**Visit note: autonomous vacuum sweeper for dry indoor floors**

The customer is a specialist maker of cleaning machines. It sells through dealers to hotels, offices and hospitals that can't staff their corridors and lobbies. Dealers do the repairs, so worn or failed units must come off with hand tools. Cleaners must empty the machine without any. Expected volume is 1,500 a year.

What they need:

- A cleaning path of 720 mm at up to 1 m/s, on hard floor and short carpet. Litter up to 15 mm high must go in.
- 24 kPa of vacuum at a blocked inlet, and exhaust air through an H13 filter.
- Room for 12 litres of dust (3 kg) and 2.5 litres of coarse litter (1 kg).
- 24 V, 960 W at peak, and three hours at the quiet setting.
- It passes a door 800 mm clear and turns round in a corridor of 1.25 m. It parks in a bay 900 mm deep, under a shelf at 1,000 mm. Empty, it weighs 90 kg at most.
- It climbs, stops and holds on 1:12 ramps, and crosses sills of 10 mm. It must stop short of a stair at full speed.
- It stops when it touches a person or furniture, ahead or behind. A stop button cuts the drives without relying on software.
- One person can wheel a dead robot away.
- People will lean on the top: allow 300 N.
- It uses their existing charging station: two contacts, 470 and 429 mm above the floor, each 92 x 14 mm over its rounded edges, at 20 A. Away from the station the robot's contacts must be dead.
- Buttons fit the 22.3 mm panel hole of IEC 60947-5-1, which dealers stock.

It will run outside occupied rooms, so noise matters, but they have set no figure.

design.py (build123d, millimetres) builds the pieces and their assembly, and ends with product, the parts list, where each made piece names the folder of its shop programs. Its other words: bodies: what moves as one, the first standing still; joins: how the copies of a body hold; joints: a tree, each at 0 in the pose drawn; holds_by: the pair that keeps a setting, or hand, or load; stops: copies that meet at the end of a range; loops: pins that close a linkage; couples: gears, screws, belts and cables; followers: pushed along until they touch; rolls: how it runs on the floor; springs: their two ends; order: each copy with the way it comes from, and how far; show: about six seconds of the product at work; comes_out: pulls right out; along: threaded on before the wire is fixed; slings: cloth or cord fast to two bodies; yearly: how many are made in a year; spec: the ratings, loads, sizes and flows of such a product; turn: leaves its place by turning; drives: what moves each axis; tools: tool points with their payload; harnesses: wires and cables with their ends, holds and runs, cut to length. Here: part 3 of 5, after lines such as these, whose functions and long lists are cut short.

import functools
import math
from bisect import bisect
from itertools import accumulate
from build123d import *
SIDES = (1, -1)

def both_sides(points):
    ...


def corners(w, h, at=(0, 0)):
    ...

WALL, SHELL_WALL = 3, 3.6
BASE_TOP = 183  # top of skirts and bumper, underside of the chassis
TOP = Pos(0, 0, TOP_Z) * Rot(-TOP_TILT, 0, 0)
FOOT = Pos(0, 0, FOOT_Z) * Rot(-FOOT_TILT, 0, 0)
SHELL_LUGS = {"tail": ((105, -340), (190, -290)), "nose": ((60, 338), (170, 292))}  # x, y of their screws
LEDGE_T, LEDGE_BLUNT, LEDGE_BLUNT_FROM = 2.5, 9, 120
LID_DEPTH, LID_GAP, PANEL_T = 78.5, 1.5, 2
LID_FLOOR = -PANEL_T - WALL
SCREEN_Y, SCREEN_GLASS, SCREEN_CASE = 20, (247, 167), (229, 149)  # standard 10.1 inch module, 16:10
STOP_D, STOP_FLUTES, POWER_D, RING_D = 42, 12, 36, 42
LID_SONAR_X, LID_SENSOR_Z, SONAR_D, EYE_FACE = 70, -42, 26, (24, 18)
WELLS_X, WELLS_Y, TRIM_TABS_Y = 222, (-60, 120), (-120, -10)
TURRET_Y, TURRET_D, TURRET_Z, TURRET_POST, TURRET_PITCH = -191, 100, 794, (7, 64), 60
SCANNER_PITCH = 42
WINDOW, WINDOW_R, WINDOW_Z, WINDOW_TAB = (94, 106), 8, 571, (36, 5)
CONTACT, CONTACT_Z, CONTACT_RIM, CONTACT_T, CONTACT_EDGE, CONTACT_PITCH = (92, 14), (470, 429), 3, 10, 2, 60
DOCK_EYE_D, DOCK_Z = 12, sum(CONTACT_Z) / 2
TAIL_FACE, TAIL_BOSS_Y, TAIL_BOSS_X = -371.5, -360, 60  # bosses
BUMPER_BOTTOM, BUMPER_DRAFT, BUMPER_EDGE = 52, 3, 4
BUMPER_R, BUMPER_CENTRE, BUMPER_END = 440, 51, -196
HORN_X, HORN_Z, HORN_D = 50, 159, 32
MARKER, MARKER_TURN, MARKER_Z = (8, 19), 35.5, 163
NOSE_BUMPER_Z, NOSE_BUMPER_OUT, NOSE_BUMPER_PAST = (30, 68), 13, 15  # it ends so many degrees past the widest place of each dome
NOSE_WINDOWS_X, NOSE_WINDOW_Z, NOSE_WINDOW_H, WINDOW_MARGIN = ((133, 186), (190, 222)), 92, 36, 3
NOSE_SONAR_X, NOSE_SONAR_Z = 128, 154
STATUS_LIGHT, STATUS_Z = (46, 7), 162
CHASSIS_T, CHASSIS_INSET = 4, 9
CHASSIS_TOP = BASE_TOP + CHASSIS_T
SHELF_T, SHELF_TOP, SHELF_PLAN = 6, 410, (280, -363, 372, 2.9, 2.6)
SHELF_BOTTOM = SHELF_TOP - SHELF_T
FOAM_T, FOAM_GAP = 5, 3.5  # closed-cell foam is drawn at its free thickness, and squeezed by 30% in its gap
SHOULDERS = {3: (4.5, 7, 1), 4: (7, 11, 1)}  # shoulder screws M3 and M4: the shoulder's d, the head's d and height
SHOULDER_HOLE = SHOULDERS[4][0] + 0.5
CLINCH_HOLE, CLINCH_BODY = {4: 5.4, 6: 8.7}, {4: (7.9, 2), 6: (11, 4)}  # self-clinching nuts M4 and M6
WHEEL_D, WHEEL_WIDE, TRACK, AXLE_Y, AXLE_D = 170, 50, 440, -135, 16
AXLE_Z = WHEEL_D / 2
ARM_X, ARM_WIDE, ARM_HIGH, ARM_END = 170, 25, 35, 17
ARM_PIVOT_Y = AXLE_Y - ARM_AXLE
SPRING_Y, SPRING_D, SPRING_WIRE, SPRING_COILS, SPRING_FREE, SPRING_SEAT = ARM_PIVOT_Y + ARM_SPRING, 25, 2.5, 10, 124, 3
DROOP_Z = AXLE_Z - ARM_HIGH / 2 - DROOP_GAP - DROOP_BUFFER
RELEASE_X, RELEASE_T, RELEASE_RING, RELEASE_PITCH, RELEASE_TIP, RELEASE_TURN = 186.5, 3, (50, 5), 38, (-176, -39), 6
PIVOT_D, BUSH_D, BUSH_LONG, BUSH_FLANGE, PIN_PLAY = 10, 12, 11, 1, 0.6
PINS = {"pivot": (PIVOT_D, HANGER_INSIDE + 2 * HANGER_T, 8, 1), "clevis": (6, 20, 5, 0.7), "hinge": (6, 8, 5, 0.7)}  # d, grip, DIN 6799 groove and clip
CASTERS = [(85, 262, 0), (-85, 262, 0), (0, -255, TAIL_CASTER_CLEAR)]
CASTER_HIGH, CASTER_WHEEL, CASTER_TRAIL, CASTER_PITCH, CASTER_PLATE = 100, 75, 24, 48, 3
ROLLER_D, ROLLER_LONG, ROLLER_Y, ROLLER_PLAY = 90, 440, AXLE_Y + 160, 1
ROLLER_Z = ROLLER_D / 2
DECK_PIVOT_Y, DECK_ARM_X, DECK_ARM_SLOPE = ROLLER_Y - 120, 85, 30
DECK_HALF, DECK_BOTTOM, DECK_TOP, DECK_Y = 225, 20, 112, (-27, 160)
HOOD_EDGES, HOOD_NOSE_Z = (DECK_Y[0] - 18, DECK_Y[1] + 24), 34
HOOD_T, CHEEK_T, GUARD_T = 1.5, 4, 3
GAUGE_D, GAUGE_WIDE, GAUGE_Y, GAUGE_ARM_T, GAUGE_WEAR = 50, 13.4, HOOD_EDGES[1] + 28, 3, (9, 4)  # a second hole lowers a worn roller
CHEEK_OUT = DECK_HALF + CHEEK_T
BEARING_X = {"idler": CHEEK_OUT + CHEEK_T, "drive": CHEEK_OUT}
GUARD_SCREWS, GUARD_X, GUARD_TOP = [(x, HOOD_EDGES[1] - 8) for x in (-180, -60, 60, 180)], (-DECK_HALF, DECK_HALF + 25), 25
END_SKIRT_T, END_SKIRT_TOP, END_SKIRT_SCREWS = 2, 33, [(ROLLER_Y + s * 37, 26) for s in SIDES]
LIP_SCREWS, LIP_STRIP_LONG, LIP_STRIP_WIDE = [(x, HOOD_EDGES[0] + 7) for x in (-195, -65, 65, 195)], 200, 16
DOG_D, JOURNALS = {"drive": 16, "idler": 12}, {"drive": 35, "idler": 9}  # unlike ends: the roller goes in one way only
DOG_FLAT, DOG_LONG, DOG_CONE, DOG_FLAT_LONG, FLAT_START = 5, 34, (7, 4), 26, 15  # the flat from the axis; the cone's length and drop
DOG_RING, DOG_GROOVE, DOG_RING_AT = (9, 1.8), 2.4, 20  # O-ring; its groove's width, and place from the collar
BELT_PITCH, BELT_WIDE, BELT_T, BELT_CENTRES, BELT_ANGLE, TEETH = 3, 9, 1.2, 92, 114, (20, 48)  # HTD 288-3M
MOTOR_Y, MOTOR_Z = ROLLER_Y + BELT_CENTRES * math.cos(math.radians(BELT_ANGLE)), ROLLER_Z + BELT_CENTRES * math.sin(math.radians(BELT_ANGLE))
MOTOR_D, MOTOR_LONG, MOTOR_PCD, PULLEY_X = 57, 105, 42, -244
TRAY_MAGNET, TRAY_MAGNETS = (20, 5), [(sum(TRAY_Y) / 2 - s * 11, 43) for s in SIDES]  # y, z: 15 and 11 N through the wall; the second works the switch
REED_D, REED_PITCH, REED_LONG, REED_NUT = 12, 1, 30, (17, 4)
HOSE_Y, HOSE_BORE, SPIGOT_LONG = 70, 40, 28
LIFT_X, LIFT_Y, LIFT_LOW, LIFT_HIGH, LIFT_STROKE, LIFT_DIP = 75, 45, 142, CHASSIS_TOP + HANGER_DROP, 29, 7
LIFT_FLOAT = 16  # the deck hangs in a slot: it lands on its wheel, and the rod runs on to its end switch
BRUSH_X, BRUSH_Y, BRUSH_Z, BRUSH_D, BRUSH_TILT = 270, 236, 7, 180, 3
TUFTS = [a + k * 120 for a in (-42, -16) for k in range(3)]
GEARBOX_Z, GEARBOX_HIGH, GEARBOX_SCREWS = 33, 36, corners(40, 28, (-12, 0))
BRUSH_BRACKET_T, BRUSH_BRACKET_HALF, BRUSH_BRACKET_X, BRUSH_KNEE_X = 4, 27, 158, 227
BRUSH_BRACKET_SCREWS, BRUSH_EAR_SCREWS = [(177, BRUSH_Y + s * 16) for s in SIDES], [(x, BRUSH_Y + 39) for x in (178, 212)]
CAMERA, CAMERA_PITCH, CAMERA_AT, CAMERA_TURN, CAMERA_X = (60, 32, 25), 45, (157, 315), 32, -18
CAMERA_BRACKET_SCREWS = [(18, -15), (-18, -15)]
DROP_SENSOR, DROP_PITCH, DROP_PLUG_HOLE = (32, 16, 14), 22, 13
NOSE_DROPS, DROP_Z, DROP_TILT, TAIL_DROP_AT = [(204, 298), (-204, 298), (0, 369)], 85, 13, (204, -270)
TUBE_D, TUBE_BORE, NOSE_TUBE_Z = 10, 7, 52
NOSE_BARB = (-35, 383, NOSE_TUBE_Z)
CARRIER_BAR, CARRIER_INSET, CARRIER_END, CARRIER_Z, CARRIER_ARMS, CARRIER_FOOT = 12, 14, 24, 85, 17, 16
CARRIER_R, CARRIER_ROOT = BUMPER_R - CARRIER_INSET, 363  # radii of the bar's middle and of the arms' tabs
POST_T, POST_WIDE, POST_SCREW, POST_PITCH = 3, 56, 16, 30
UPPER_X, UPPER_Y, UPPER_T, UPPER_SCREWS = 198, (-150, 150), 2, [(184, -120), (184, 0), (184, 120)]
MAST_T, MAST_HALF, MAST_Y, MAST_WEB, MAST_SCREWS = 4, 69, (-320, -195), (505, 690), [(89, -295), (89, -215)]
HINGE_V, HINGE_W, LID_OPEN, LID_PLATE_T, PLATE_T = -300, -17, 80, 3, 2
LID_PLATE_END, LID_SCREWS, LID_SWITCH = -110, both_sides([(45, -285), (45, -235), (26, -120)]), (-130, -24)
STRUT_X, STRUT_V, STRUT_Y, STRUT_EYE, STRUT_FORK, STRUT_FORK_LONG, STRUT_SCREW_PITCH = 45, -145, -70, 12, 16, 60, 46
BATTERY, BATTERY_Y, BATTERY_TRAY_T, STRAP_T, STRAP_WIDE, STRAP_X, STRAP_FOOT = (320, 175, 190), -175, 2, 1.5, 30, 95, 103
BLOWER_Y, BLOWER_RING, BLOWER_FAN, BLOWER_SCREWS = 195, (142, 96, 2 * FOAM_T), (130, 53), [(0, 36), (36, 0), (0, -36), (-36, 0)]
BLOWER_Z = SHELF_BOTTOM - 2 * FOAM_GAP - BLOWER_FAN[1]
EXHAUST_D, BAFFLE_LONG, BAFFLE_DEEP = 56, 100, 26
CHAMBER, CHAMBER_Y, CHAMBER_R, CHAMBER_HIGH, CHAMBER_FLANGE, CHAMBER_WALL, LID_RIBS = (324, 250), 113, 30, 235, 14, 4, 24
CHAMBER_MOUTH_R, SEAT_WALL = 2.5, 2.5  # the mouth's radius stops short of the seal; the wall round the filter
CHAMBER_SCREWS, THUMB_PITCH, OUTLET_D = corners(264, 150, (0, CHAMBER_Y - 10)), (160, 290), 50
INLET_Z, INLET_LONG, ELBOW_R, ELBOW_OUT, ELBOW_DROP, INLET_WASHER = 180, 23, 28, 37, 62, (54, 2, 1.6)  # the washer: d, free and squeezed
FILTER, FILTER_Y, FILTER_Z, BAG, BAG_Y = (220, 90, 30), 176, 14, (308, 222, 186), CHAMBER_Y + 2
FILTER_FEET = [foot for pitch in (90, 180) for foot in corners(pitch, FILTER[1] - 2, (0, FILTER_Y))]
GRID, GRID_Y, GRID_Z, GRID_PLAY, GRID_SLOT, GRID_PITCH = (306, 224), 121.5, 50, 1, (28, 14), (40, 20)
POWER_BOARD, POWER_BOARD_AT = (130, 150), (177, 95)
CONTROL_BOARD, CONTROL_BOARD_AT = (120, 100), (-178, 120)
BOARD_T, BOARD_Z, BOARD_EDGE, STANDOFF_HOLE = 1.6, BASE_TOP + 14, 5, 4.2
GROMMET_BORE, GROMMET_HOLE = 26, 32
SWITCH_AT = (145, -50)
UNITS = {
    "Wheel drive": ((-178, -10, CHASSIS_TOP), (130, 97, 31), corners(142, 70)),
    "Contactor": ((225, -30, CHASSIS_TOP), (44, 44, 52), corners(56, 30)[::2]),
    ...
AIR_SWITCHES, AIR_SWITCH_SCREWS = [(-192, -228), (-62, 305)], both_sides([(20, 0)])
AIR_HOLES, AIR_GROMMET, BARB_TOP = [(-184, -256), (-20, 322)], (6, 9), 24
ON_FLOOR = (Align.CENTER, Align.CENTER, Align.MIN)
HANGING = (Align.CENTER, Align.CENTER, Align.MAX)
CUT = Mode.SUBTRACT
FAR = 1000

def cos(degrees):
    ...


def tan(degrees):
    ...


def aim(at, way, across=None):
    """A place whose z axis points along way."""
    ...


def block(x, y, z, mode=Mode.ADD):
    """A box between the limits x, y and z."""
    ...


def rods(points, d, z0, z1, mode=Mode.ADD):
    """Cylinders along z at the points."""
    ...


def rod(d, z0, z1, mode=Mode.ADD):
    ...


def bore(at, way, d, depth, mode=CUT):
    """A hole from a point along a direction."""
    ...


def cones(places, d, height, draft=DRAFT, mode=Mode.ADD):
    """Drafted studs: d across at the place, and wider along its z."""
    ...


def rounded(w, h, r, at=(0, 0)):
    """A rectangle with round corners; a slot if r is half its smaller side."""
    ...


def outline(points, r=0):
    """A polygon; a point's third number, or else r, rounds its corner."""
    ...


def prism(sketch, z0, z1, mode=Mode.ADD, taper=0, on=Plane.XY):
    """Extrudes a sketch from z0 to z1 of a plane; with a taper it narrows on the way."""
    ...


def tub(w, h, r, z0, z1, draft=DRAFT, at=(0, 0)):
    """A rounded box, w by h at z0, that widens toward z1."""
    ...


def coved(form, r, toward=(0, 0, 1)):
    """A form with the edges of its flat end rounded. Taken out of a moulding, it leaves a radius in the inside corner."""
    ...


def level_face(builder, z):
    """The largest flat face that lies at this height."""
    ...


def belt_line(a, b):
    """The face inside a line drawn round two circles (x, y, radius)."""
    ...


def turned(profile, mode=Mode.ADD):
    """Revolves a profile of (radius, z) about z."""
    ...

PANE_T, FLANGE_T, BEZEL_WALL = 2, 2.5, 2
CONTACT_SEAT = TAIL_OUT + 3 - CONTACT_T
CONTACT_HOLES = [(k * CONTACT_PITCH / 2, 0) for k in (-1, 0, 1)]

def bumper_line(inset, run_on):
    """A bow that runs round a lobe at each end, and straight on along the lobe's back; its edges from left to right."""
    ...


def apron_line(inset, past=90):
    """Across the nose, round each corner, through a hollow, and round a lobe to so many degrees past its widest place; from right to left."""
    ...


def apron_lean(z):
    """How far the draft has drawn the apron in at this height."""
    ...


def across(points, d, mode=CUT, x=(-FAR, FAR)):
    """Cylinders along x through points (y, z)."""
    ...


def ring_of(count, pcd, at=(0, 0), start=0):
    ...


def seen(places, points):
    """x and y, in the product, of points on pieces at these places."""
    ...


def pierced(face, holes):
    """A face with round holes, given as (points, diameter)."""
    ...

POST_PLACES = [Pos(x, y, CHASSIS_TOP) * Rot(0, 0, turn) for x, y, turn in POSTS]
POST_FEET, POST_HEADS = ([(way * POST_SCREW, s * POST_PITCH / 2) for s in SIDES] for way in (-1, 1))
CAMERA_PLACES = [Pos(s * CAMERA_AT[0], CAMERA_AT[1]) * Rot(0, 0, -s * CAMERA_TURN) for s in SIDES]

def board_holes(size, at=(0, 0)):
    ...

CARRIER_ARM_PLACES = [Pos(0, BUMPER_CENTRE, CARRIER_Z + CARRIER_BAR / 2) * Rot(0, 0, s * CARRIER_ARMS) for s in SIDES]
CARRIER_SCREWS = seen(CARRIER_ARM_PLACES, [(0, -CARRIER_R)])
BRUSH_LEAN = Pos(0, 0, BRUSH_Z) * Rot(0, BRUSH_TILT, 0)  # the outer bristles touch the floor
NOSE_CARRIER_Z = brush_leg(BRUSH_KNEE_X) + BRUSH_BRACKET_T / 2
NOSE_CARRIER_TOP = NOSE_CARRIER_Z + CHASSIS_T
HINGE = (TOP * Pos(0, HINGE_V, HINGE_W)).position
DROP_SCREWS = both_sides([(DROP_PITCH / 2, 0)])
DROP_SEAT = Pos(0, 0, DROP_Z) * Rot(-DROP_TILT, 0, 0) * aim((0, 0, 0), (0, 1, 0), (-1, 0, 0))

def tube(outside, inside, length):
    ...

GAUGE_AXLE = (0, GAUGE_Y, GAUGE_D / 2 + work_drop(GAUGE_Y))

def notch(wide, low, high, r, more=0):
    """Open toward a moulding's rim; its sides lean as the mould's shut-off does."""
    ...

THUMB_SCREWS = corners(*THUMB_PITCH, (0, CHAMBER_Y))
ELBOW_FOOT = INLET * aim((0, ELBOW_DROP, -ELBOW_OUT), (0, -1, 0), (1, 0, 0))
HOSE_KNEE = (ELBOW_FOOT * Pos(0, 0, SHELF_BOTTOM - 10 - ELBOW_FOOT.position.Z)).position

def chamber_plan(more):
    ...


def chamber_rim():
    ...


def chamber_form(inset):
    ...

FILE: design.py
def make_bag_chamber():
    """Its walls and its lid bear the full vacuum of a blocked inlet."""
    wall, seat = CHAMBER_WALL, [size + 2 * FOAM_GAP - 0.9 for size in FILTER[:2]]
    side, rear, front = CHAMBER[0] / 2 - wall, CHAMBER_Y - CHAMBER[1] / 2 + wall, CHAMBER_Y + CHAMBER[1] / 2 - wall
    with BuildPart() as chamber:
        add(chamber_form(0))
        prism(chamber_rim(), CHAMBER_HIGH - wall, CHAMBER_HIGH)
        fillet(level_face(chamber, CHAMBER_HIGH - wall).inner_wires()[0].edges(), wall / 2)
        for x, y in corners(240, CHAMBER[1]) + corners(80, CHAMBER[1]):
            ends = [Pos(x, CHAMBER_Y + y, z) * outline(corners(wide, deep)) for z, wide, deep in ((90, 1, 6), (CHAMBER_HIGH - 1, 3.6, 2 * CHAMBER_FLANGE - 2))]
            loft(ends, ruled=True)
        add(chamber_form(wall), mode=CUT)
        fillet(level_face(chamber, CHAMBER_HIGH).inner_wires()[0].edges(), CHAMBER_MOUTH_R)
        add(tub(*(size + 2 * SEAT_WALL for size in seat), 6 + SEAT_WALL, FILTER_Z + FILTER[2], 2, at=(0, FILTER_Y)))
        fillet(level_face(chamber, wall).inner_wires()[0].edges(), SEAT_WALL / 2)
        for x in (-2 * GRID_PITCH[0], 0, 2 * GRID_PITCH[0]):  # the grid lies on these
            for a, b in ((rear - 2, FILTER_Y - seat[1] / 2 - 1.2), (FILTER_Y + seat[1] / 2 + 1.2, front + 2)):
                add(tub(1.6, b - a, 0.5, GRID_Z, 2, at=(x, (a + b) / 2)))
        stop = GRID_Y - GRID[1] / 2 - GRID_PLAY
        for at in both_sides([(GRID_PITCH[0], (rear - 2 + stop) / 2)]):  # these keep it from sliding off the front ones
            add(tub(1.6, stop - rear + 2, 0.5, GRID_Z + PLATE_T, 2, at=at))
        for x, y in both_sides([(side, CHAMBER_Y + 40 * k) for k in range(-2, 3)]):  # these keep the bag off the walls, so that air passes all round it
            ends = [Pos(x, y, z) * outline(corners(deep, wide, (math.copysign(out, x), 0))) for z, wide, deep, out in ((2, 3.8, 6, -1.5), (160, 1, 4, 2.5))]
            loft(ends, ruled=True)
        add(coved(tub(*seat, 6, wall, GRID_Z, at=(0, FILTER_Y)), SEAT_WALL / 2, DOWN), mode=CUT)
        for at in FILTER_FEET:  # the filter's frame stands on these, and its pleats hang free
            add(tub(1.8, 10, 0.5, FILTER_Z, 2, at=at))
        bore((0, rear + 1, INLET_Z), (0, -1, 0), HOSE_BORE + 0.5, 12)
        cones([(x, y, CHAMBER_HIGH - 11) for x, y in THUMB_SCREWS], 11.5, 9)
        rods(THUMB_SCREWS, 6, CHAMBER_HIGH - 12, FAR, CUT)  # for M5 inserts
        rods([(0, BLOWER_Y)], OUTLET_D, -1, wall, CUT)
        cones([(x, y, -FOAM_GAP) for x, y in CHAMBER_SCREWS], 9.5, FOAM_GAP)  # the feet set the gasket's squeeze
        rods(CHAMBER_SCREWS, 4.5, -FOAM_GAP, wall, CUT)
    return chamber.part


def make_chamber_lid():
    inside = [size - 1 for size in CHAMBER]
    with BuildPart() as lid:
        add(tub(*inside, CHAMBER_R, -FOAM_GAP - 5, 0, at=(0, CHAMBER_Y)))  # a rim enters the chamber and props its walls
        add(tub(inside[0] - 5, inside[1] - 5, CHAMBER_R - 2.5, 0, -10, at=(0, CHAMBER_Y)), mode=CUT)
        prism(chamber_rim(), 0, CHAMBER_WALL)
        for k in (-1.5, -0.5, 0.5, 1.5):
            add(tub(CHAMBER[0] + 10, 2, 0.5, LID_RIBS - 1, 2, at=(0, CHAMBER_Y + 60 * k)))
            add(tub(2, CHAMBER[1] + 10, 0.5, LID_RIBS, 2, at=(80 * k, CHAMBER_Y)))
        cones([(x, y, -FOAM_GAP) for x, y in THUMB_SCREWS], 10.5, FOAM_GAP)  # the feet set the seal's squeeze
        rods(THUMB_SCREWS, 5.5, -FOAM_GAP, CHAMBER_WALL, CUT)
    return lid.part


def make_bag_grid():
    """Carries the bag clear of the filter; it lifts out by its slots."""
    with BuildSketch() as sketch:
        RectangleRounded(*GRID, CHAMBER_R)
        with GridLocations(*GRID_PITCH, 6, 10):
            SlotOverall(*GRID_SLOT, mode=CUT)
    with BuildPart() as grid:
        prism(sketch.sketch, 0, PLATE_T)
    return grid.part


def make_chamber_seal():
    with BuildPart() as seal:
        prism(chamber_plan(CHAMBER_FLANGE - 2), 0, FOAM_T)
        prism(chamber_plan(CHAMBER_FLANGE - 10), 0, FOAM_T, CUT)
    return seal.part


def make_filter_seal():
    """Lies round the filter's middle, so that it seals either way up."""
    with BuildPart() as seal:
        prism(rounded(FILTER[0] + 2 * FOAM_T, FILTER[1] + 2 * FOAM_T, 3 + FOAM_T), 0, FOAM_T)
        prism(rounded(*FILTER[:2], 3), 0, FOAM_T, CUT)
    return seal.part


def make_floor_gasket():
    """Its window lets the vacuum under the chamber's floor, so that the shelf bears it."""
    with BuildPart() as gasket:
        prism(pierced(rounded(CHAMBER[0] - 20, CHAMBER[1] - 6, CHAMBER_R, (0, CHAMBER_Y)), [(CHAMBER_SCREWS, 11)]), 0, FOAM_T)
        prism(rounded(240, 220, 8, (0, CHAMBER_Y)), 0, FOAM_T, CUT)
    return gasket.part


BOX_STEP = BLOWER_Z - 2 * FOAM_GAP - CHASSIS_TOP
BOX_HIGH, BOX_R = SHELF_BOTTOM - CHASSIS_TOP - 4, (54, 72)
BOX_NOTCH = (20, BOX_STEP + 12, BOX_HIGH + 5, 5)


def box_form(inset):
    low, high = (r - inset for r in BOX_R)
    step, bulge, hollow = BOX_STEP - WALL + inset, 1.5 * WALL - inset, WALL / 2 + inset
    with BuildPart() as form:
        turned([(0, inset), (low, inset, bulge), (low + 2.5, step, hollow), (high, step, bulge), (high + 1.2, BOX_HIGH + inset), (0, BOX_HIGH + inset)])
    return form.part


def make_blower_box():
    with BuildPart() as box:
        add(box_form(0))
        add(box_form(WALL), mode=CUT)
        rod(EXHAUST_D, -1, 5, CUT)  # the air leaves under the chassis
        rods(BLOWER_SCREWS, SHOULDER_HOLE, -1, 5, CUT)
        prism(notch(*BOX_NOTCH), 0, FAR, CUT, on=Plane.YZ)  # for the leads
    return box.part


def make_blower_ring():
    return tube(*BLOWER_RING)


LINING = (102, 88, BOX_STEP - 8)


def make_sound_lining():
    return tube(*LINING)


def bare_board(size):
    with BuildPart() as board:
        prism(pierced(outline(corners(*size)), [(board_holes(size), 3.2)]), 0, BOARD_T)
    return board.part


def make_power_board():
    return bare_board(POWER_BOARD)


def make_control_board():
    return bare_board(CONTROL_BOARD)



UP, DOWN, RIGHT, LEFT, AHEAD, ASTERN = (0, 0, 1), (0, 0, -1), (1, 0, 0), (-1, 0, 0), (0, 1, 0), (0, -1, 0)
MOUTHS = {"SB50": (36, 16.5, 15), "XT60": (16, 8.6, 8), "USB-A": (13, 6, 12), "USB-C": (9, 3.5, 6.5), "RJ45": (14, 13.5, 13), "pluggable 5.08 2": (10.6, 9, 8),
          "pluggable 5.08 3": (15.7, 9, 8), "JST XH 2": (7.7, 6, 5), "JST XH 3": (10.2, 6, 5), "JST XH 5": (15.2, 6, 5), "JST XH 7": (20.2, 6, 5),
          "JST PH 2": (6, 4.7, 5), "JST PH 4": (10, 4.7, 5), "Micro-Fit 2x1": (4.3, 7.3, 6)}
SONAR_LONG, STATUS_DEEP = 22, 10
# Each unit's connections, in its own coordinates: kind, place, way out, row.
SOCKETS = {
    "Battery": {"out": ("SB50", (135, BATTERY[1] / 2, 120), AHEAD, RIGHT), "charge": ("XT60", (-40, -BATTERY[1] / 2, 110), ASTERN, RIGHT),
                "data": ("JST XH 3", (-125, -BATTERY[1] / 2, 90), ASTERN, RIGHT)},
    "Wheel drive": {"supply": ("pluggable 5.08 2", (52, 34, 31), UP, RIGHT), "bus": ("JST XH 5", (-45, 34, 31), UP, RIGHT),
                    "phases 1": ("pluggable 5.08 3", (10, 2, 31), UP, RIGHT), "encoder 1": ("JST XH 7", (-25, 2, 31), UP, RIGHT),
                    "phases 2": ("pluggable 5.08 3", (10, -32, 31), UP, RIGHT), "encoder 2": ("JST XH 7", (-25, -32, 31), UP, RIGHT),
                    "brake 1": ("JST XH 2", (-48, 2, 31), UP, RIGHT), "brake 2": ("JST XH 2", (-48, -32, 31), UP, RIGHT)},
    "Computer": {"supply": ("pluggable 5.08 2", (78, 0, 120), UP, RIGHT), "router": ("RJ45", (95, 0, 100), RIGHT, AHEAD),
                 "nose 1": ("USB-A", (-80, 33, 95), AHEAD, RIGHT), "nose 2": ("USB-A", (-80, 33, 70), AHEAD, RIGHT),
                 "control": ("JST XH 3", (-55, 33, 50), AHEAD, RIGHT),
                 "tail": ("USB-A", (75, -33, 70), ASTERN, RIGHT), "scanner": ("RJ45", (50, -33, 55), ASTERN, RIGHT),
                 "screen": ("USB-C", (28, -33, 55), ASTERN, RIGHT), "eye": ("USB-A", (6, -33, 55), ASTERN, RIGHT)},
    "Router": {"supply": ("Micro-Fit 2x1", (-15, 20, 26), UP, RIGHT), "net": ("RJ45", (10, 15, 26), UP, RIGHT)},
    "Depth camera": {"data": ("USB-C", (0, CAMERA[1] / 2, 10), AHEAD, RIGHT)},
    "Brush motor": {"supply": ("JST XH 2", (-90, 0, GEARBOX_Z + 40), UP, RIGHT)},
    "Sonar": {"bus": ("JST PH 4", (0, 0, -SONAR_LONG), DOWN, RIGHT)},
    "Status light": {"supply": ("JST PH 2", (0, 0, -STATUS_DEEP), DOWN, RIGHT)},
}


def sockets(piece):
    for kind, at, out, row in SOCKETS[piece].values():
        with Locations(aim(at, out, row)):
            wide, high, deep = MOUTHS[kind]
            Box(wide, high, deep, align=HANGING, mode=CUT)
            block((-wide / 4, wide / 4), (-0.4, 0.4), (-deep, -2))  # contacts


def flanged_case(name):
    _, (w, d, h), screws = UNITS[name]
    prism(rounded(w, d, 3), 0, h)
    prism(rounded(w + 24, d, 3), 0, 2)
    rods(screws, 4.5, 0, 2, CUT)


def make_wheel_drive():
    with BuildPart() as drive:
        flanged_case("Wheel drive")
        sockets("Wheel drive")
    return drive.part


def make_computer():
    w, d, h = UNITS["Computer"][1]
    with BuildPart() as computer:
        flanged_case("Computer")
        with Locations([(x, d / 2, h / 2 + 5) for x in range(-40, 64, 8)]):
            Box(5, 20, h, mode=CUT)  # cooling fins
        sockets("Computer")
    return computer.part


def make_router():
    with BuildPart() as router:
        flanged_case("Router")
        rods(both_sides([(18, -25)]), 9, 0, 120)  # aerials
        sockets("Router")
    return router.part


STUD_PITCH = {"Contactor": 24, "Main fuse": 30, "Charge fuse": 30, "Charge diode": 18}


def make_contactor():
    with BuildPart() as contactor:
        flanged_case("Contactor")
        rods(both_sides([(STUD_PITCH["Contactor"] / 2, 0)]), 5, 0, UNITS["Contactor"][1][2] + 11)
    return contactor.part


def make_main_fuse():
    with BuildPart() as fuse:
        flanged_case("Main fuse")
        top = UNITS["Main fuse"][1][2]
        block((-6, 6), (-7, 7), (top, top + 7))
        rods(both_sides([(STUD_PITCH["Main fuse"] / 2, 0)]), 5, 0, top + 11)
    return fuse.part


def make_charge_diode():
    with BuildPart() as diode:
        flanged_case("Charge diode")
        rods(both_sides([(STUD_PITCH["Charge diode"] / 2, 0)]), 5, 0, UNITS["Charge diode"][1][2] + 11)
    return diode.part


SWITCH_NECK = 16


def make_main_switch():
    """Body and studs hang under the shelf, in the closed bay; only the knob is on the cleaner's side."""
    with BuildPart() as switch:
        turned([(0, -SWITCH_NECK), (11, -SWITCH_NECK), (11, 0), (24, 0), (24, 26), (14, 30), (0, 30)])
        prism(d_shape(8, 3), -SWITCH_NECK, -SWITCH_NECK - 10)
        across([(0, 14)], 5, Mode.ADD, (-36, 36))
        across([(0, 14)], 13, Mode.ADD, (-25, 25))
    return switch.part


def make_switch_knob():
    with BuildPart() as knob:
        rod(20, 0, 10)
        prism(rounded(44, 12, 4), 10, 24)
        prism(d_shape(8, 3), 0, 10, CUT)
    return knob.part


def make_air_switch():
    with BuildPart() as switch:
        rod(28, 0, 18)
        prism(rounded(50, 12, 4), 0, 2)
        rod(4, 0, BARB_TOP)
        rods(AIR_SWITCH_SCREWS, 4.5, 0, 2, CUT)
    return switch.part


def make_battery():
    with BuildPart() as battery:
        Box(*BATTERY, align=ON_FLOOR)
        fillet(battery.edges(), 4)
        sockets("Battery")
    return battery.part


ARM_FACE = ARM_X + ARM_WIDE / 2 - TRACK / 2  # the hub motor's shoulder, from the middle of its wheel
AXLE_END, AXLE_FLAT = ARM_FACE - ARM_WIDE - 11, 6.5


def make_hub_stator():
    r = AXLE_D / 2 - 0.02
    with BuildPart() as stator:
        turned([(0, AXLE_END), (r - 1, AXLE_END), (r, AXLE_END + 1), (r, ARM_FACE), (12.5, ARM_FACE), (12.5, -15.8), (18, -15.8), (18, -3), (38, -3), (38, -13),
                (60, -13), (60, 13), (38, 13), (38, 3), (18, 3), (18, 15.8), (8.5, 15.8), (8.5, 21), (0, 21)])
        with PolarLocations(53, 27):
            Box(18, 4, 30, mode=CUT)  # winding slots
        block((AXLE_FLAT, 10), (-10, 10), (ARM_FACE - 20, ARM_FACE - 5), CUT)
    return stator.part


def make_hub_brake():
    """Springs press its lining on the rotor's end plate; its coil draws it off."""
    with BuildPart() as brake:
        turned([(18, -15.8), (37.5, -15.8), (37.5, -3), (18, -3)])
    return brake.part


RELEASE_SCREWS = both_sides([(RELEASE_PITCH / 2, 0)])


def make_release_ring():
    """Turned into its detent, it lifts the brake's lining by pins through the shoulder, and opens the coil's circuit: the drive then stays off."""
    with BuildPart() as cam:
        prism(pierced(ring(RELEASE_RING[0], 25.1), [(RELEASE_SCREWS, 4)]), 0, RELEASE_RING[1])
    return cam.part


def make_hub_rotor():
    with BuildPart() as rotor:
        turned([(12.55, -24), (30, -24), (36, -21), (66, -21), (68, -23), (68, 23), (66, 21), (36, 21), (28, 25), (0, 25), (0, 21.2), (8.55, 21.2), (8.55, 16),
                (60.6, 16), (60.6, -16), (12.55, -16)])
        rods(ring_of(6, 122), 6, -22.5, -20)  # screws of the end plate
    return rotor.part


def make_tyre():
    r, half = WHEEL_D / 2, WHEEL_WIDE / 2
    grooves = [(r - deep, z + dz) for z in (-9, 9) for deep, dz in ((0, -1.5), (2, -1), (2, 1), (0, 1.5))]
    with BuildPart() as tyre:
        turned([(68, -half), (r, -half, 8), *grooves, (r, half, 8), (68, half)])
    return tyre.part

def make_caster_plate():
    with BuildPart() as plate:
        prism(pierced(rounded(64, 64, 6), [(corners(CASTER_PITCH, CASTER_PITCH), 6.6)]), CASTER_HIGH - CASTER_PLATE, CASTER_HIGH)
        turned([(0, 81), (9, 81), (9, 83.9), (6, 83.9), (6, 90), (23, 90), (23, 98), (0, 98)])
    return plate.part


def make_caster_fork():
    axle = (-CASTER_TRAIL, CASTER_WHEEL / 2)
    leg = outline([(14, 86), (-16, 86), (axle[0] - 11, axle[1] - 9, 7), (axle[0] + 9, axle[1] - 9, 7)])
    with BuildPart() as fork:
        rod(48, 84, 89.9)
        rod(12.1, 80, 90, CUT)
        for s in SIDES:
            prism(leg, s * 14, s * 16.5, on=Plane.YZ)
        across([axle], 8, Mode.ADD, (-18, 18))
    return fork.part


def make_caster_wheel():
    r = CASTER_WHEEL / 2
    side = [(4.05, 13.8), (11, 13.8), (13, 8), (27, 8), (29, 12.5), (r, 12.5, 6)]
    with BuildPart() as wheel:
        turned(side + [(p[0], -p[1], *p[2:]) for p in side[::-1]])
    return wheel.part


def make_gauge_wheel():
    r, half = GAUGE_D / 2, GAUGE_WIDE / 2
    side = [(3.05, half), (7, half), (8, 3), (17, 3), (18, half - 1), (r, half - 1, 5)]
    with BuildPart() as wheel:
        turned(side + [(p[0], -p[1], *p[2:]) for p in side[::-1]])
    return wheel.part


def make_bush():
    with BuildPart() as bush:
        turned([(PIVOT_D / 2 + 0.02, -BUSH_LONG), (BUSH_D / 2 - 0.4, -BUSH_LONG), (BUSH_D / 2, 0.8 - BUSH_LONG), (BUSH_D / 2, 0), (9, 0), (9, BUSH_FLANGE),
                (PIVOT_D / 2 + 0.02, BUSH_FLANGE)])
    return bush.part


def make_roller():
    half = ROLLER_LONG / 2
    with BuildSketch() as rows:
        for turn in (0, 60, 120):
            Rectangle(ROLLER_D, 3, rotation=turn)
    with BuildPart() as roller:
        rod(50, -half, half)
        for a, b, start, twist in ((4 - half, -1, 80, -75), (1, half - 4, 5, 75)):  # the ends lead, and gather the litter toward the hose
            row = Pos(0, 0, a) * Rot(0, 0, start) * rows.face()
            add(Solid.extrude_linear_with_rotation(row, (0, 0, a), (0, 0, b - a), twist))
        for s, d in zip(SIDES, (DOG_D["idler"], DOG_D["drive"])):  # each bore opens in a funnel
            turned([(0, s * (half - 9)), (d / 2, s * (half - 9)), (d / 2, s * (half - 4)), (9.5, s * half), (0, s * half)][::s], CUT)
        rod(DOG_D["idler"], half - DOG_LONG - 1, half, CUT)
        prism(d_shape(DOG_D["drive"], DOG_FLAT + 0.3), DOG_LONG + 1 - half, -half, CUT)
    return roller.part


def d_shape(d, flat):
    with BuildSketch() as sketch:
        Circle(d / 2)
        with Locations([(flat + d / 2, 0)]):
            Rectangle(d, d, mode=CUT)
    return sketch.sketch


def make_roller_motor():
    with BuildPart() as motor:
        turned([(0, -MOTOR_LONG), (MOTOR_D / 2, -MOTOR_LONG, 3), (MOTOR_D / 2, 0), (12.5, 0), (12.5, 2), (4.05, 2), (4.05, -12), (15.5, -12), (15.5, -72),
                (0, -72)])
        rods(ring_of(4, MOTOR_PCD, start=45), 4, -9, 0, CUT)
    return motor.part


def make_roller_rotor():
    with BuildPart() as rotor:
        rod(30, -71.8, -12.2)
        rod(8, -13, 38)
        block((3.5, 5), (-5, 5), (15, 40), CUT)
    return rotor.part


PULLEY_R = [teeth * BELT_PITCH / (2 * math.pi) - 0.38 for teeth in TEETH]  # over the teeth
PULLEY_SCREW_Z = 15


def pulley(k, shaft):
    with BuildPart() as piece:
        rod(2 * PULLEY_R[k], 1, BELT_WIDE + 2)
        rods(ring_of(TEETH[k], 2 * PULLEY_R[k] - 0.6), 1.8, 1, BELT_WIDE + 2, CUT)
        for z in (0,) if k else (0, BELT_WIDE + 2):  # the small pulley's two flanges keep the belt on
            rod(2 * PULLEY_R[k] + 4, z, z + 1)
        rod(shaft + 10, BELT_WIDE + 2, 19)
        rod(shaft, 0, 19, CUT)
        bore((0, 0, PULLEY_SCREW_Z), RIGHT, 4, 20)
    return piece.part


def make_belt():
    with BuildPart() as belt:
        for more, mode in ((BELT_T, Mode.ADD), (0, CUT)):
            prism(belt_line((MOTOR_Y, MOTOR_Z, PULLEY_R[0] + more), (ROLLER_Y, ROLLER_Z, PULLEY_R[1] + more)), 0, BELT_WIDE, mode, on=Plane.YZ)
    return belt.part


def make_lift_case():
    """Hangs from its eye, which is the origin."""
    with BuildPart() as case:
        across([(0, 0)], 18, Mode.ADD, (-13.5, 13.5))
        prism(rounded(26, 52, 8, (0, -12)), -30, -7)
        rods([(0, -24)], 25, -80, -30)
        rod(20, -81, -30)
        rod(12.1, -FAR, -32, CUT)
        across([(0, 0)], PIVOT_D + 0.05)
    return case.part


def make_lift_rod():
    throat = LIFT_FLOAT + 10.5
    with BuildPart() as ram:
        rod(12, throat, LIFT_HIGH - LIFT_LOW - 32 - LIFT_STROKE)
        block((-10, 10), (-6, 6), (-7, throat + 4))
        block((-2.5, 2.5), (-6, 6), (-7, throat), CUT)
        across([(0, 0)], 6.05)
    return ram.part


def make_brush_motor():
    with BuildPart() as motor:
        prism(outline([(-40, -20, 3), (18, -20, 12), (18, 20, 12), (-40, 20, 3)]), GEARBOX_Z, GEARBOX_Z + GEARBOX_HIGH)
        across([(0, GEARBOX_Z + 18)], 31, Mode.ADD, (-97, -40))
        rod(8.1, GEARBOX_Z, GEARBOX_Z + 28, CUT)
        rod(18.4, GEARBOX_Z + 12, GEARBOX_Z + 22, CUT)
        rods(GEARBOX_SCREWS, 3, GEARBOX_Z, GEARBOX_Z + 8, CUT)
        block((-96, -84), (-5, 5), (GEARBOX_Z + 30, GEARBOX_Z + 40))
        sockets("Brush motor")
    return motor.part


BRUSH_SHAFT_END, BRUSH_GROOVE_Z = 15, 24.5


def make_brush_shaft():
    with BuildPart() as shaft:
        prism(d_shape(8, 3), BRUSH_SHAFT_END, 27)
        rod(8, 27, GEARBOX_Z + 27)
        rod(18, GEARBOX_Z + 12.1, GEARBOX_Z + 21.9)
        turned([(4, BRUSH_GROOVE_Z), (5, BRUSH_GROOVE_Z), (5, BRUSH_GROOVE_Z + 3), (3.4, BRUSH_GROOVE_Z + 3), (3.4, BRUSH_GROOVE_Z + 0.3)], CUT)
    return shaft.part


def make_side_brush():
    root, tip = Vector(18, 0, 19), Vector(BRUSH_D / 2, 0, -0.3)  # each tuft as the floor bends it at the outside; free, it hangs 8 lower
    with BuildPart() as brush:
        turned([(0, 12), (25, 12), (25, 23), (12, 26), (0, 26)])
        for turn in TUFTS:
            with Locations(Rot(0, 0, turn) * aim(root, tip - root)):
                Cone(3, 2, (tip - root).length, align=ON_FLOOR)
        prism(d_shape(8.1, 3.05), BRUSH_SHAFT_END, 30, CUT)
        block((-7, -3), (-2.5, 2.5), (BRUSH_SHAFT_END, 30), CUT)
        barb = [(-4.05, BRUSH_GROOVE_Z), (-3.5, BRUSH_GROOVE_Z + 0.3), (-3.5, BRUSH_GROOVE_Z + 0.8), (-4.3, BRUSH_GROOVE_Z + 2.8)]
        finger = outline([(-5.8, BRUSH_GROOVE_Z + 2.8), (-5.8, BRUSH_SHAFT_END), (-4.05, BRUSH_SHAFT_END), *barb])
        prism(finger, -1.8, 1.8, on=Plane.XZ)  # snaps into the shaft's groove: the brush pulls off by hand with the robot standing
    return brush.part


def make_blower():
    r, high = BLOWER_FAN[0] / 2, BLOWER_FAN[1]
    with BuildPart() as blower:
        turned([(0, -70), (38, -70), (38, 0), (r, 0), (r, high), (22, high), (22, high - 2), (r - 2, high - 2), (r - 2, 4), (4.05, 4), (4.05, -8), (16, -8),
                (16, -58), (0, -58)])
        rods(ring_of(8, 54), 14, -70, 4, CUT)  # the air passes through the motor and cools it
    return blower.part


def make_impeller():
    with BuildPart() as impeller:
        turned([(0, -57.8), (15, -57.8), (15, -8.2), (4, -8.2), (4, 28), (55, 28), (55, 30), (8, 30), (0, 42)])
        with Locations([(0, 0, 29)]), PolarLocations(36, 9):
            Box(34, 1.2, 18, rotation=(0, 0, 40), align=ON_FLOOR)
    return impeller.part


CUFF, CUFF_BORE, CUFF_ON = 30, 38, 22  # the cuffs are stretched over the spigots
CUFFS = [Pos(0, HOSE_Y, DECK_TOP + SPIGOT_LONG - CUFF_ON), ELBOW_FOOT * Pos(0, 0, CUFF_ON - CUFF)]


def ring(outside, inside):
    return pierced(Face(Wire.make_circle(outside / 2)), [([(0, 0)], inside)])


def make_hose():
    start, knee = CUFFS[0] * Pos(0, 0, CUFF), (0, HOSE_Y, CHASSIS_TOP)
    with BuildLine() as line:
        Line(start.position, knee)
        Spline(knee, HOSE_KNEE, tangents=[UP, way(ELBOW_FOOT)])
        Line(HOSE_KNEE, CUFFS[1].position)
    with BuildPart() as hose:
        sweep(start * ring(HOSE_BORE + 3, HOSE_BORE), line.wire())
    return hose.part


def make_inlet_elbow():
    flange = -INLET_WASHER[2]
    with BuildLine() as line:
        FilletPolyline((0, 0, INLET_LONG), (0, 0, -ELBOW_OUT), (0, ELBOW_DROP, -ELBOW_OUT), radius=ELBOW_R)
    with BuildPart() as elbow:
        sweep(Pos(0, 0, INLET_LONG) * ring(HOSE_BORE, HOSE_BORE - 5), line.wire())
        prism(ring(INLET_WASHER[0], HOSE_BORE - 2), flange - 3, flange)
    return elbow.part


def make_hose_clip():
    with BuildPart() as clip:
        rod(HOSE_BORE + 4.6, 0, 9)
        bore((-HOSE_BORE / 2 - 5.5, -10, 4.5), AHEAD, 8, 20, Mode.ADD)
        rod(HOSE_BORE + 3, 0, 9, CUT)
    return clip.part


def make_bag():
    rear, inlet = BAG_Y - BAG[1] / 2, INLET_Z - GRID_Z - PLATE_T
    with BuildPart() as bag:
        for inset, mode in ((0, Mode.ADD), (1.5, CUT)):
            prism(rounded(BAG[0] - 2 * inset, BAG[1] - 2 * inset, CHAMBER_R - inset, (0, BAG_Y)), inset, BAG[2] - inset, mode)
        prism(rounded(90, 100, 8, (0, inlet)), -rear, 3 - rear, on=Plane.XZ)  # the collar's top edge lies in reach under the chamber's lid
        bore((0, rear - 3, inlet + 0.3), AHEAD, HOSE_BORE - 1, 5)
        flap = outline([(rear + 0.5, inlet + 28), (rear + 20.5, inlet - 22), (rear + 21.5, inlet - 22), (rear + 1, inlet + 29)])
        prism(flap, -25, 25, on=Plane.YZ)  # falls shut when the collar leaves the elbow
    return bag.part


def make_filter():
    with BuildPart() as cartridge:
        prism(rounded(*FILTER[:2], 3), 0, FILTER[2])
        with Locations([(0, 0, 4)]), GridLocations(10, 0, 20, 1):
            Box(5, FILTER[1] - 12, FILTER[2], align=ON_FLOOR, mode=CUT)  # pleats
        for s in SIDES:  # pull tabs
            block((s * 89, s * 91), (-15, 15), (FILTER[2], FILTER[2] + 5))
    return cartridge.part


TAIL_TUBE_LINE = bumper_line(CARRIER_INSET - (CARRIER_BAR + TUBE_D) / 2, CARRIER_END)
TAIL_BARB = Pos(TAIL_TUBE_LINE[2] @ 0.5) * aim((0, 0, 0), (1, 1, 3)) * Pos(0, 0, 16)


def sensing_tube(line):
    """Its ends are plugged."""
    sweep(aim(line @ 0, line % 0) * ring(TUBE_D, TUBE_BORE), line)
    for u, s in enumerate(SIDES):
        bore(line @ u, (line % u) * s, TUBE_BORE + 1, 3, Mode.ADD)


def make_tail_air_tube():
    with BuildPart() as hose:
        sensing_tube(Wire(TAIL_TUBE_LINE))
        with Locations(TAIL_BARB):
            rod(4, -12, 0)
    return hose.part


def make_nose_air_tube():
    line = Pos(0, 0, NOSE_TUBE_Z) * Wire(apron_line(apron_lean(NOSE_TUBE_Z) + 0.1 - TUBE_D / 2, NOSE_BUMPER_PAST - 3))
    with BuildPart() as hose:
        sensing_tube(line)
        bore(NOSE_BARB, AHEAD, 4, 12, Mode.ADD)
    return hose.part


def make_depth_camera():
    """Looks along z."""
    with BuildPart() as camera:
        prism(rounded(*CAMERA[:2], 4), 0, CAMERA[2])
        rods([(x, 0) for x in (-18, 0, 18)], 10, CAMERA[2] - 1, FAR, CUT)
        rods(both_sides([(CAMERA_PITCH / 2, 0)]), 3, 0, 8, CUT)
        sockets("Depth camera")
    return camera.part


def make_drop_sensor():
    """Looks along z."""
    with BuildPart() as sensor:
        prism(rounded(*DROP_SENSOR[:2], 2), 0, DROP_SENSOR[2])
        rods(DROP_SCREWS, 3, 0, 8, CUT)
        rods(both_sides([(4, 0)]), 6, DROP_SENSOR[2] - 1, FAR, CUT)
    return sensor.part


def make_reed_switch():
    """Its face is on z = 0."""
    with BuildPart() as switch:
        rod(REED_D, 0, REED_LONG)
        chamfer(switch.edges().filter_by(GeomType.CIRCLE), 0.6)
    return switch.part


def make_horn_sonar():
    r = HORN_D / 2 + 0.5  # the soft bumper grips it
    with BuildPart() as sonar:
        turned([(0, -26), (r - 1, -26), (r, -25), (r, 0), (r - 1, 0), (9, -9), (0, -9)])
        for turn in (45, 135, 225, 315):  # ribs in the horn
            prism(outline([(8, -9.5), (r - 0.5, -9.5), (r - 0.5, -0.5), (11, -2)]), -0.6, 0.6, on=Plane.XZ.rotated((0, 0, turn)))
    return sonar.part


def barrel(d, length):
    """A flush sensor with a sunken face, for a hole of d."""
    r = d / 2 - 0.05
    with BuildPart() as piece:
        turned([(0, -length), (r - 1, -length), (r, 1 - length), (r, -0.5), (r - 0.5, 0), (0.33 * d, 0), (0.3 * d, -0.8), (0, -0.8)])
    return piece.part


def make_sonar():
    with BuildPart() as sonar:
        add(barrel(SONAR_D, SONAR_LONG))
        sockets("Sonar")
    return sonar.part


def make_colour_camera():
    with BuildPart() as camera:
        prism(rounded(*(size - 0.1 for size in EYE_FACE), 3), -SONAR_LONG, 0)
        rod(10, -0.8, 0, CUT)
    return camera.part


def make_status_light():
    with BuildPart() as light:
        prism(rounded(*(size - 0.1 for size in STATUS_LIGHT), FAR), -STATUS_DEEP, 0)
        sockets("Status light")
    return light.part


def make_scanner():
    with BuildPart() as scanner:
        prism(rounded(56, 56, 14), 0, 36)
        turned([(0, 36), (27, 36), (25, 62, 3), (0, 62)])
        rods(both_sides([(SCANNER_PITCH / 2, 0)]), 3, 0, 8, CUT)
    return scanner.part


SCREEN_DEEP = 16


def make_screen():
    with BuildPart() as screen:
        prism(rounded(*SCREEN_GLASS, 5), -PANEL_T, 0)
        prism(rounded(*SCREEN_CASE, 4), -SCREEN_DEEP, -PANEL_T)
    return screen.part


BUTTON_DEEP = 26


def button(head):
    with BuildPart() as piece:
        turned([(0, -BUTTON_DEEP), (9.5, -BUTTON_DEEP), (9.5, -14), (11, -13), (11, 0), *head])
    return piece.part


def make_stop_button():
    with BuildPart() as piece:
        add(button([(15, 0), (15, 7), (STOP_D / 2, 9), (STOP_D / 2, 19, 4), (0, 22)]))
        rods(ring_of(STOP_FLUTES, STOP_D + 5, start=15), 8, 7, 25, CUT)  # a grip for the twist that frees it
    return piece.part


def make_power_button():
    return button([(POWER_D / 2, 0), (POWER_D / 2, 2), (17, 5), (13, 5), (13, 4), (0, 4.5)])


def make_ring_button():
    return button([(RING_D / 2, 0), (RING_D / 2, 2), (20, 4.5), (14, 4.5), (14, 2.5), (0, 2.5)])


def make_button_face():
    with BuildPart() as face:
        turned([(0, 2.5), (14, 2.5), (14, 4.5), (0, 4)])
    return face.part


STRUT_LOW = Vector(STRUT_X, STRUT_Y, SHELF_TOP + STRUT_EYE)
STRUT_HIGH = (TOP * Pos(STRUT_X, STRUT_V, LID_FLOOR - LID_PLATE_T - STRUT_EYE)).position
STRUT_SHUT = (STRUT_HIGH - STRUT_LOW).length
STRUT_STROKE = (HINGE + (STRUT_HIGH - HINGE).rotate(Axis.X, LID_OPEN) - STRUT_LOW).length - STRUT_SHUT


def make_strut_tube():
    half = STRUT_FORK / 2 - 0.5
    with BuildPart() as cylinder:
        across([(0, 0)], 14, Mode.ADD, (-half, half))
        turned([(0, 4), (5, 4), (5, 16), (7.5, 16), (7.5, STRUT_SHUT - 35), (3.05, STRUT_SHUT - 35), (3.05, 40 + STRUT_STROKE), (6.5, 40 + STRUT_STROKE),
                (6.5, 25), (0, 25)])
        across([(0, 0)], 6.05)
    return cylinder.part


def make_strut_rod():
    half = STRUT_FORK / 2 - 0.5
    with BuildPart() as piston:
        turned([(0, 30), (6.45, 30), (6.45, 33), (5, 33), (5, 37), (6.45, 37), (6.45, 40), (3, 40), (3, STRUT_SHUT - 5), (0, STRUT_SHUT - 5)])
        across([(0, STRUT_SHUT)], 14, Mode.ADD, (-half, half))
        across([(0, STRUT_SHUT)], 6.05)
    return piston.part


def grommet(t, sizes=(GROMMET_BORE, GROMMET_HOLE)):
    r, hole = (d / 2 for d in sizes)
    with BuildPart() as piece:
        turned([(r, -t - 1.5), (hole + 1.5, -t - 1.5), (hole + 1.5, -t), (hole, -t), (hole, 0), (hole + 2, 0), (hole + 2, 2), (r, 2)])
    return piece.part


def make_tie_mount():
    with BuildPart() as mount:
        prism(rounded(19, 19, 2), 0, 1.5)
        block((-4, 4), (-3, 3), (1.5, 5))
        block((-2.5, 2.5), (-3, 3), (1.5, 3.5), CUT)
    return mount.part


def make_edge_clip():
    """Its steel claws bite a rib, whose edge lies on z = 0."""
    with BuildPart() as clip:
        block((-5, 5), (-3, 3), (-8, 5))
        block((-5, 5), (-0.96, 0.96), (-8, 0), CUT)
        block((-2.5, 2.5), (-3, 3), (1.5, 3.5), CUT)
    return clip.part


# ---------------------------------------------------------------- standard parts

HEADS = {"ISO4762": {8: (13, 8)}, "ISO7380": {3: (5.7, 1.65), 4: (7.6, 2.2), 6: (10.5, 3.3)},
         "TAPPING": {2.9: (5.5, 2.4), 4.2: (8, 3.5)}, "DIN653": {4: (16, 3.5), 5: (20, 4)}}


def shoulder_screw(d, shoulder, thread):
    """Its shoulder seats on metal, so its head holds a moulding without squeezing it."""
    (neck, wide, high), length = SHOULDERS[d], shoulder + thread
    with BuildPart() as piece:
        turned([(0, -length), (d / 2 - 0.4, -length), (d / 2, 0.4 - length), (d / 2, -shoulder), (neck / 2, -shoulder), (neck / 2, 0), (wide / 2, 0),
                (wide / 2, high, 0.5), (0, high)])
        prism(outline(ring_of(6, 0.75 * d)), -high, high, CUT)
    return piece.part


def screw(standard, d, length):
    if standard == "SHOULDER":
        return shoulder_screw(d, *length)
    wide, high = HEADS[standard][d]
    crown = wide / 2 - 0.4 if standard in ("ISO4762", "DIN653") else wide / 3
    point = 0.4 * d if standard == "TAPPING" else 0.12 * d
    with BuildPart() as piece:
        turned([(0, -length), (d / 2 - point, -length), (d / 2, 2 * point - length), (d / 2, 0), (wide / 2, 0), (wide / 2, high - (wide / 2 - crown)),
                (crown, high), (0, high)])
        prism(outline(ring_of(6, 0.75 * d)), high / 2, high, CUT)
    return piece.part


def set_screw(d, length):
    with BuildPart() as piece:
        turned([(0, -length), (d / 2 - 0.5, -length), (d / 2, 0.5 - length), (d / 2, 0), (0, 0)])
        prism(outline(ring_of(6, 0.58 * d)), -d / 2, 0, CUT)
    return piece.part


def nut(d, flats, high):
    with BuildPart() as piece:
        prism(outline(ring_of(6, flats / cos(30))), 0, high)
        rod(d, 0, high, CUT)
    return piece.part


def e_clip(groove, outside, t):
    with BuildPart() as clip:
        rod(outside, 0, t)
        rod(groove, 0, t, CUT)
        block((0, outside), (-0.42 * groove, 0.42 * groove), (0, t), CUT)
    return clip.part


def clinch_nut(d):
    shank, (wide, high) = CLINCH_HOLE[d] / 2, CLINCH_BODY[d]
    with BuildPart() as piece:
        turned([(d / 2, -0.9), (shank, -0.9), (shank, 0), (wide / 2, 0), (wide / 2, high), (d / 2, high)])
    return piece.part


def magnet(d, t):
    with BuildPart() as disc:
        rod(d, 0, t)
    return disc.part


def make_stub_ring():
    with BuildPart() as o_ring:
        Torus(sum(DOG_RING) / 2, DOG_RING[1] / 2)
    return o_ring.part


def make_insert():
    with BuildPart() as piece:
        turned([(2.5, -8), (3, -8), (3, 0), (2.5, 0)])
    return piece.part


# ---------------------------------------------------------------- places


def outward(side, x, y, z):
    """z points out of that side of the robot, and x up."""
    return aim((side * x, y, z), (side, 0, 0), UP)


def tail(z, y=TAIL_BOSS_Y):
    return Pos(0, y, z) * Rot(90, 0, 0)


def on_top(points, z, frame=Pos()):
    return [frame * Pos(x, y, z) for x, y in points]


def beneath(points, z, frame=Pos()):
    return [frame * Pos(x, y, z) * Rot(180, 0, 0) for x, y in points]


def squeezed(z, at=(0, 0), layers=1):
    """The place of foam in the middle of a gap that starts at z."""
    return Pos(*at, z - layers * (FOAM_T - FOAM_GAP) / 2)


def way(place, local=UP):
    """A direction of a place, in the product."""
    return tuple((place * Pos(local)).position - place.position)


def spot(place, local=(0, 0, 0)):
    return tuple((place * Pos(local)).position)


WHEELS = [outward(s, TRACK / 2, AXLE_Y, AXLE_Z) for s in SIDES]
PIVOTS = [(s * x, y, AXLE_Z) for x, y in ((ARM_X, ARM_PIVOT_Y), (DECK_ARM_X, DECK_PIVOT_Y)) for s in SIDES]
LIFT_EYE, LIFT_FORK = (LIFT_X, LIFT_Y, LIFT_HIGH), (LIFT_X, LIFT_Y, LIFT_LOW)
HANGERS = [*map(Pos, PIVOTS), Pos(LIFT_EYE) * Rot(180, 0, 0)]
ROLLER_ENDS = [outward(s, x, ROLLER_Y, ROLLER_Z) for s, x in zip(SIDES, BEARING_X.values())]
MOTOR = outward(-1, DECK_HALF, MOTOR_Y, MOTOR_Z)
PULLEYS = [outward(-1, -PULLEY_X, *at) for at in ((MOTOR_Y, MOTOR_Z), (ROLLER_Y, ROLLER_Z))]
RELEASE_RINGS = [outward(s, RELEASE_X + RELEASE_T, AXLE_Y, AXLE_Z) for s in SIDES]
END_SKIRTS = [aim((x, 0, 0), RIGHT, AHEAD) for x in (CHEEK_OUT - END_SKIRT_T, -DECK_HALF)]
BRUSHES = [Pos(s * BRUSH_X, BRUSH_Y) * Rot(0, 0, 90 - 90 * s) * BRUSH_LEAN for s in SIDES]
BRUSH_BRACKETS = ["Brush bracket-1", "Left brush bracket-1"]
CAMERAS = [place * aim((s * CAMERA_X, 0, NOSE_WINDOW_Z), AHEAD, LEFT) for place, s in zip(CAMERA_PLACES, SIDES)] + [tail(WINDOW_Z, MAST_Y[0]) * Rot(0, 0, 180)]
TAIL_DROPS = [aim((*at, BASE_TOP), DOWN, AHEAD) for at in both_sides([TAIL_DROP_AT])]
DROP_SENSORS = [Pos(at) * DROP_SEAT for at in NOSE_DROPS] + TAIL_DROPS
CAMERA_BRACKETS = ["Camera bracket-1", "Left camera bracket-1"]
REEDS = [outward(-1, DECK_HALF + 0.5, *TRAY_MAGNETS[1]), TOP * outward(-1, MAST_HALF, *LID_SWITCH)]  # for the tray and the lid
CARRIER = Pos(0, 0, CARRIER_Z)
HORNS = [aim((s * HORN_X, BUMPER_CENTRE - BUMPER_R, HORN_Z), ASTERN, RIGHT) for s in SIDES]
SONARS = [aim((s * NOSE_SONAR_X, 377, NOSE_SONAR_Z), AHEAD, RIGHT) for s in SIDES]
SONARS += [TOP * aim((s * LID_SONAR_X, 358, LID_SENSOR_Z), AHEAD, RIGHT) for s in SIDES]
EYE = TOP * aim((0, 360, LID_SENSOR_Z), AHEAD, RIGHT)
STATUS = aim((0, 388, STATUS_Z), AHEAD, RIGHT)
DOCK_EYE = tail(DOCK_Z, TAIL_FACE)
CONTACTS = [tail(z) * Pos(0, 0, CONTACT_SEAT) for z in CONTACT_Z]
MARKER_R = BUMPER_R + (BASE_TOP - MARKER_Z) * tan(BUMPER_DRAFT)
MARKERS = [Pos(0, BUMPER_CENTRE, MARKER_Z) * Rot(0, 0, s * MARKER_TURN) * Pos(0, -MARKER_R) * Rot(90 - BUMPER_DRAFT, 0, 0) for s in SIDES]
STRUT = aim(STRUT_LOW, STRUT_HIGH - STRUT_LOW, RIGHT)
TURRET_POSTS = corners(TURRET_PITCH, TURRET_PITCH, (0, TURRET_Y))
UNIT_PLACES = {name: Pos(at) for name, (at, _, _) in UNITS.items()}
UNIT_PLACES |= {"Battery": Pos(0, BATTERY_Y, CHASSIS_TOP + BATTERY_TRAY_T), "Main switch": aim((*SWITCH_AT, SHELF_BOTTOM), DOWN, AHEAD)}
PIN_PLACES = {
    "pivot": [aim(at, (side, 0, 0), AHEAD if at[2] < BASE_TOP else DOWN) * Pos(0, 0, -PINS["pivot"][1] / 2)
              for at, side in zip([*PIVOTS, LIFT_EYE], (*SIDES, *SIDES, 1))],
    "clevis": [aim(at, side, AHEAD) * Pos(0, 0, -PINS["clevis"][1] / 2)
               for at, side in ((LIFT_FORK, RIGHT), (STRUT_LOW, LEFT), (STRUT_HIGH, RIGHT), (GAUGE_AXLE, RIGHT))],
    "hinge": [outward(s, MAST_HALF - 1 - LID_PLATE_T, HINGE.Y, HINGE.Z) for s in SIDES],
}
CLIP_PLACES = {which: [place * Pos(0, 0, PINS[which][1] + PIN_PLAY + 0.05) for place in places] for which, places in PIN_PLACES.items()}

CASTER_SCREWS = corners(CASTER_PITCH, CASTER_PITCH)
CASTER_AXLES = [(x, y - CASTER_TRAIL, z + CASTER_WHEEL / 2) for x, y, z in CASTERS]
PEDESTALS = ["Caster pedestal-1", "Caster pedestal-2", "Tail pedestal-1"]

# Clinch nuts: their places, by thread and by the copy that they are pressed into.
CLINCH_NUTS = {
    6: {"Chassis-1": beneath(seen(POST_PLACES, POST_FEET), BASE_TOP),
        **{f"Post-{k}": beneath(seen([place], POST_HEADS), SHELF_BOTTOM - POST_T) for k, place in enumerate(POST_PLACES, 1)},
        **{f"Carrier arm-{k}": on_top([(0, -CARRIER_R)], CHASSIS_T, place) for k, place in enumerate(CARRIER_ARM_PLACES, 1)},
        **{name: on_top(CASTER_SCREWS, CASTER_HIGH + CHASSIS_T, Pos(at)) for name, at in zip(PEDESTALS, CASTERS)},
        **{name: beneath([(s * x, y) for x, y in BRUSH_BRACKET_SCREWS], BASE_TOP - BRUSH_BRACKET_T) for name, s in zip(BRUSH_BRACKETS, SIDES)},
        "Nose carrier-1": on_top(both_sides(BRUSH_EAR_SCREWS), NOSE_CARRIER_TOP)},
    4: {"Deck hood-1": on_top(GUARD_SCREWS, HOOD_NOSE_Z + HOOD_T) + on_top(LIP_SCREWS, DECK_BOTTOM + HOOD_T),
        **{name: beneath(CAMERA_BRACKET_SCREWS, BASE_TOP - PLATE_T, place) for name, place in zip(CAMERA_BRACKETS, CAMERA_PLACES)},
        **{wall: beneath([(s * WELLS_X, y) for y in WELLS_Y + TRIM_TABS_Y], -LEDGE_T - UPPER_T, FOOT)
           for wall, s in zip(("Right wall-1", "Left wall-1"), SIDES)}},
}

# Screws: size, and their places by what they hold.
# Machine screws have a nylon locking patch, which their names leave out
# Liquid threadlocker crazes ABS and PC-ABS: only the axles' nuts and set screws and the stop bolts get it.
SCREWS = {
    "Stop bolt": (("ISO4762", 8, 160), {"wheel arms": beneath(both_sides([(ARM_X, SPRING_Y)]), DROOP_Z - 1.6)}),
    "Screw M6x12": (("ISO7380", 6, 12), {
        "casters": [place for at in CASTERS for place in beneath(CASTER_SCREWS, CASTER_HIGH - CASTER_PLATE, Pos(at))],
        "brush brackets": on_top(both_sides(BRUSH_BRACKET_SCREWS), CHASSIS_TOP),
        "brush ears": beneath(both_sides(BRUSH_EAR_SCREWS), NOSE_CARRIER_Z - BRUSH_BRACKET_T),
        "posts": on_top(seen(POST_PLACES, POST_FEET), CHASSIS_TOP + POST_T),
        "shelf": on_top(seen(POST_PLACES, POST_HEADS), SHELF_TOP)}),
    "Screw M6x20": (("ISO7380", 6, 20), {"carrier": beneath(CARRIER_SCREWS, CARRIER_Z - CARRIER_BAR / 2)}),
    "Shoulder screw M4x2": (("SHOULDER", 4, (2, 4)), {
        "lid": on_top(LID_SCREWS, -PANEL_T - SHOULDERS[4][2], TOP),
        "end skirt 1": beneath(END_SKIRT_SCREWS, 0, END_SKIRTS[0]),
        "end skirt 2": on_top(END_SKIRT_SCREWS, END_SKIRT_T, END_SKIRTS[1])}),
    "Shoulder screw M4x2.5": (("SHOULDER", 4, (2.5, 5.5)), {
        **{f"{which} shell": on_top(both_sides(lugs), SHELF_TOP + LEDGE_T) for which, lugs in SHELL_LUGS.items()},
        "contacts": [place for contact in CONTACTS for place in beneath(CONTACT_HOLES[::2], -FLANGE_T, contact)],
        "trim": on_top(both_sides([(WELLS_X, y) for y in TRIM_TABS_Y]), 0, FOOT)}),
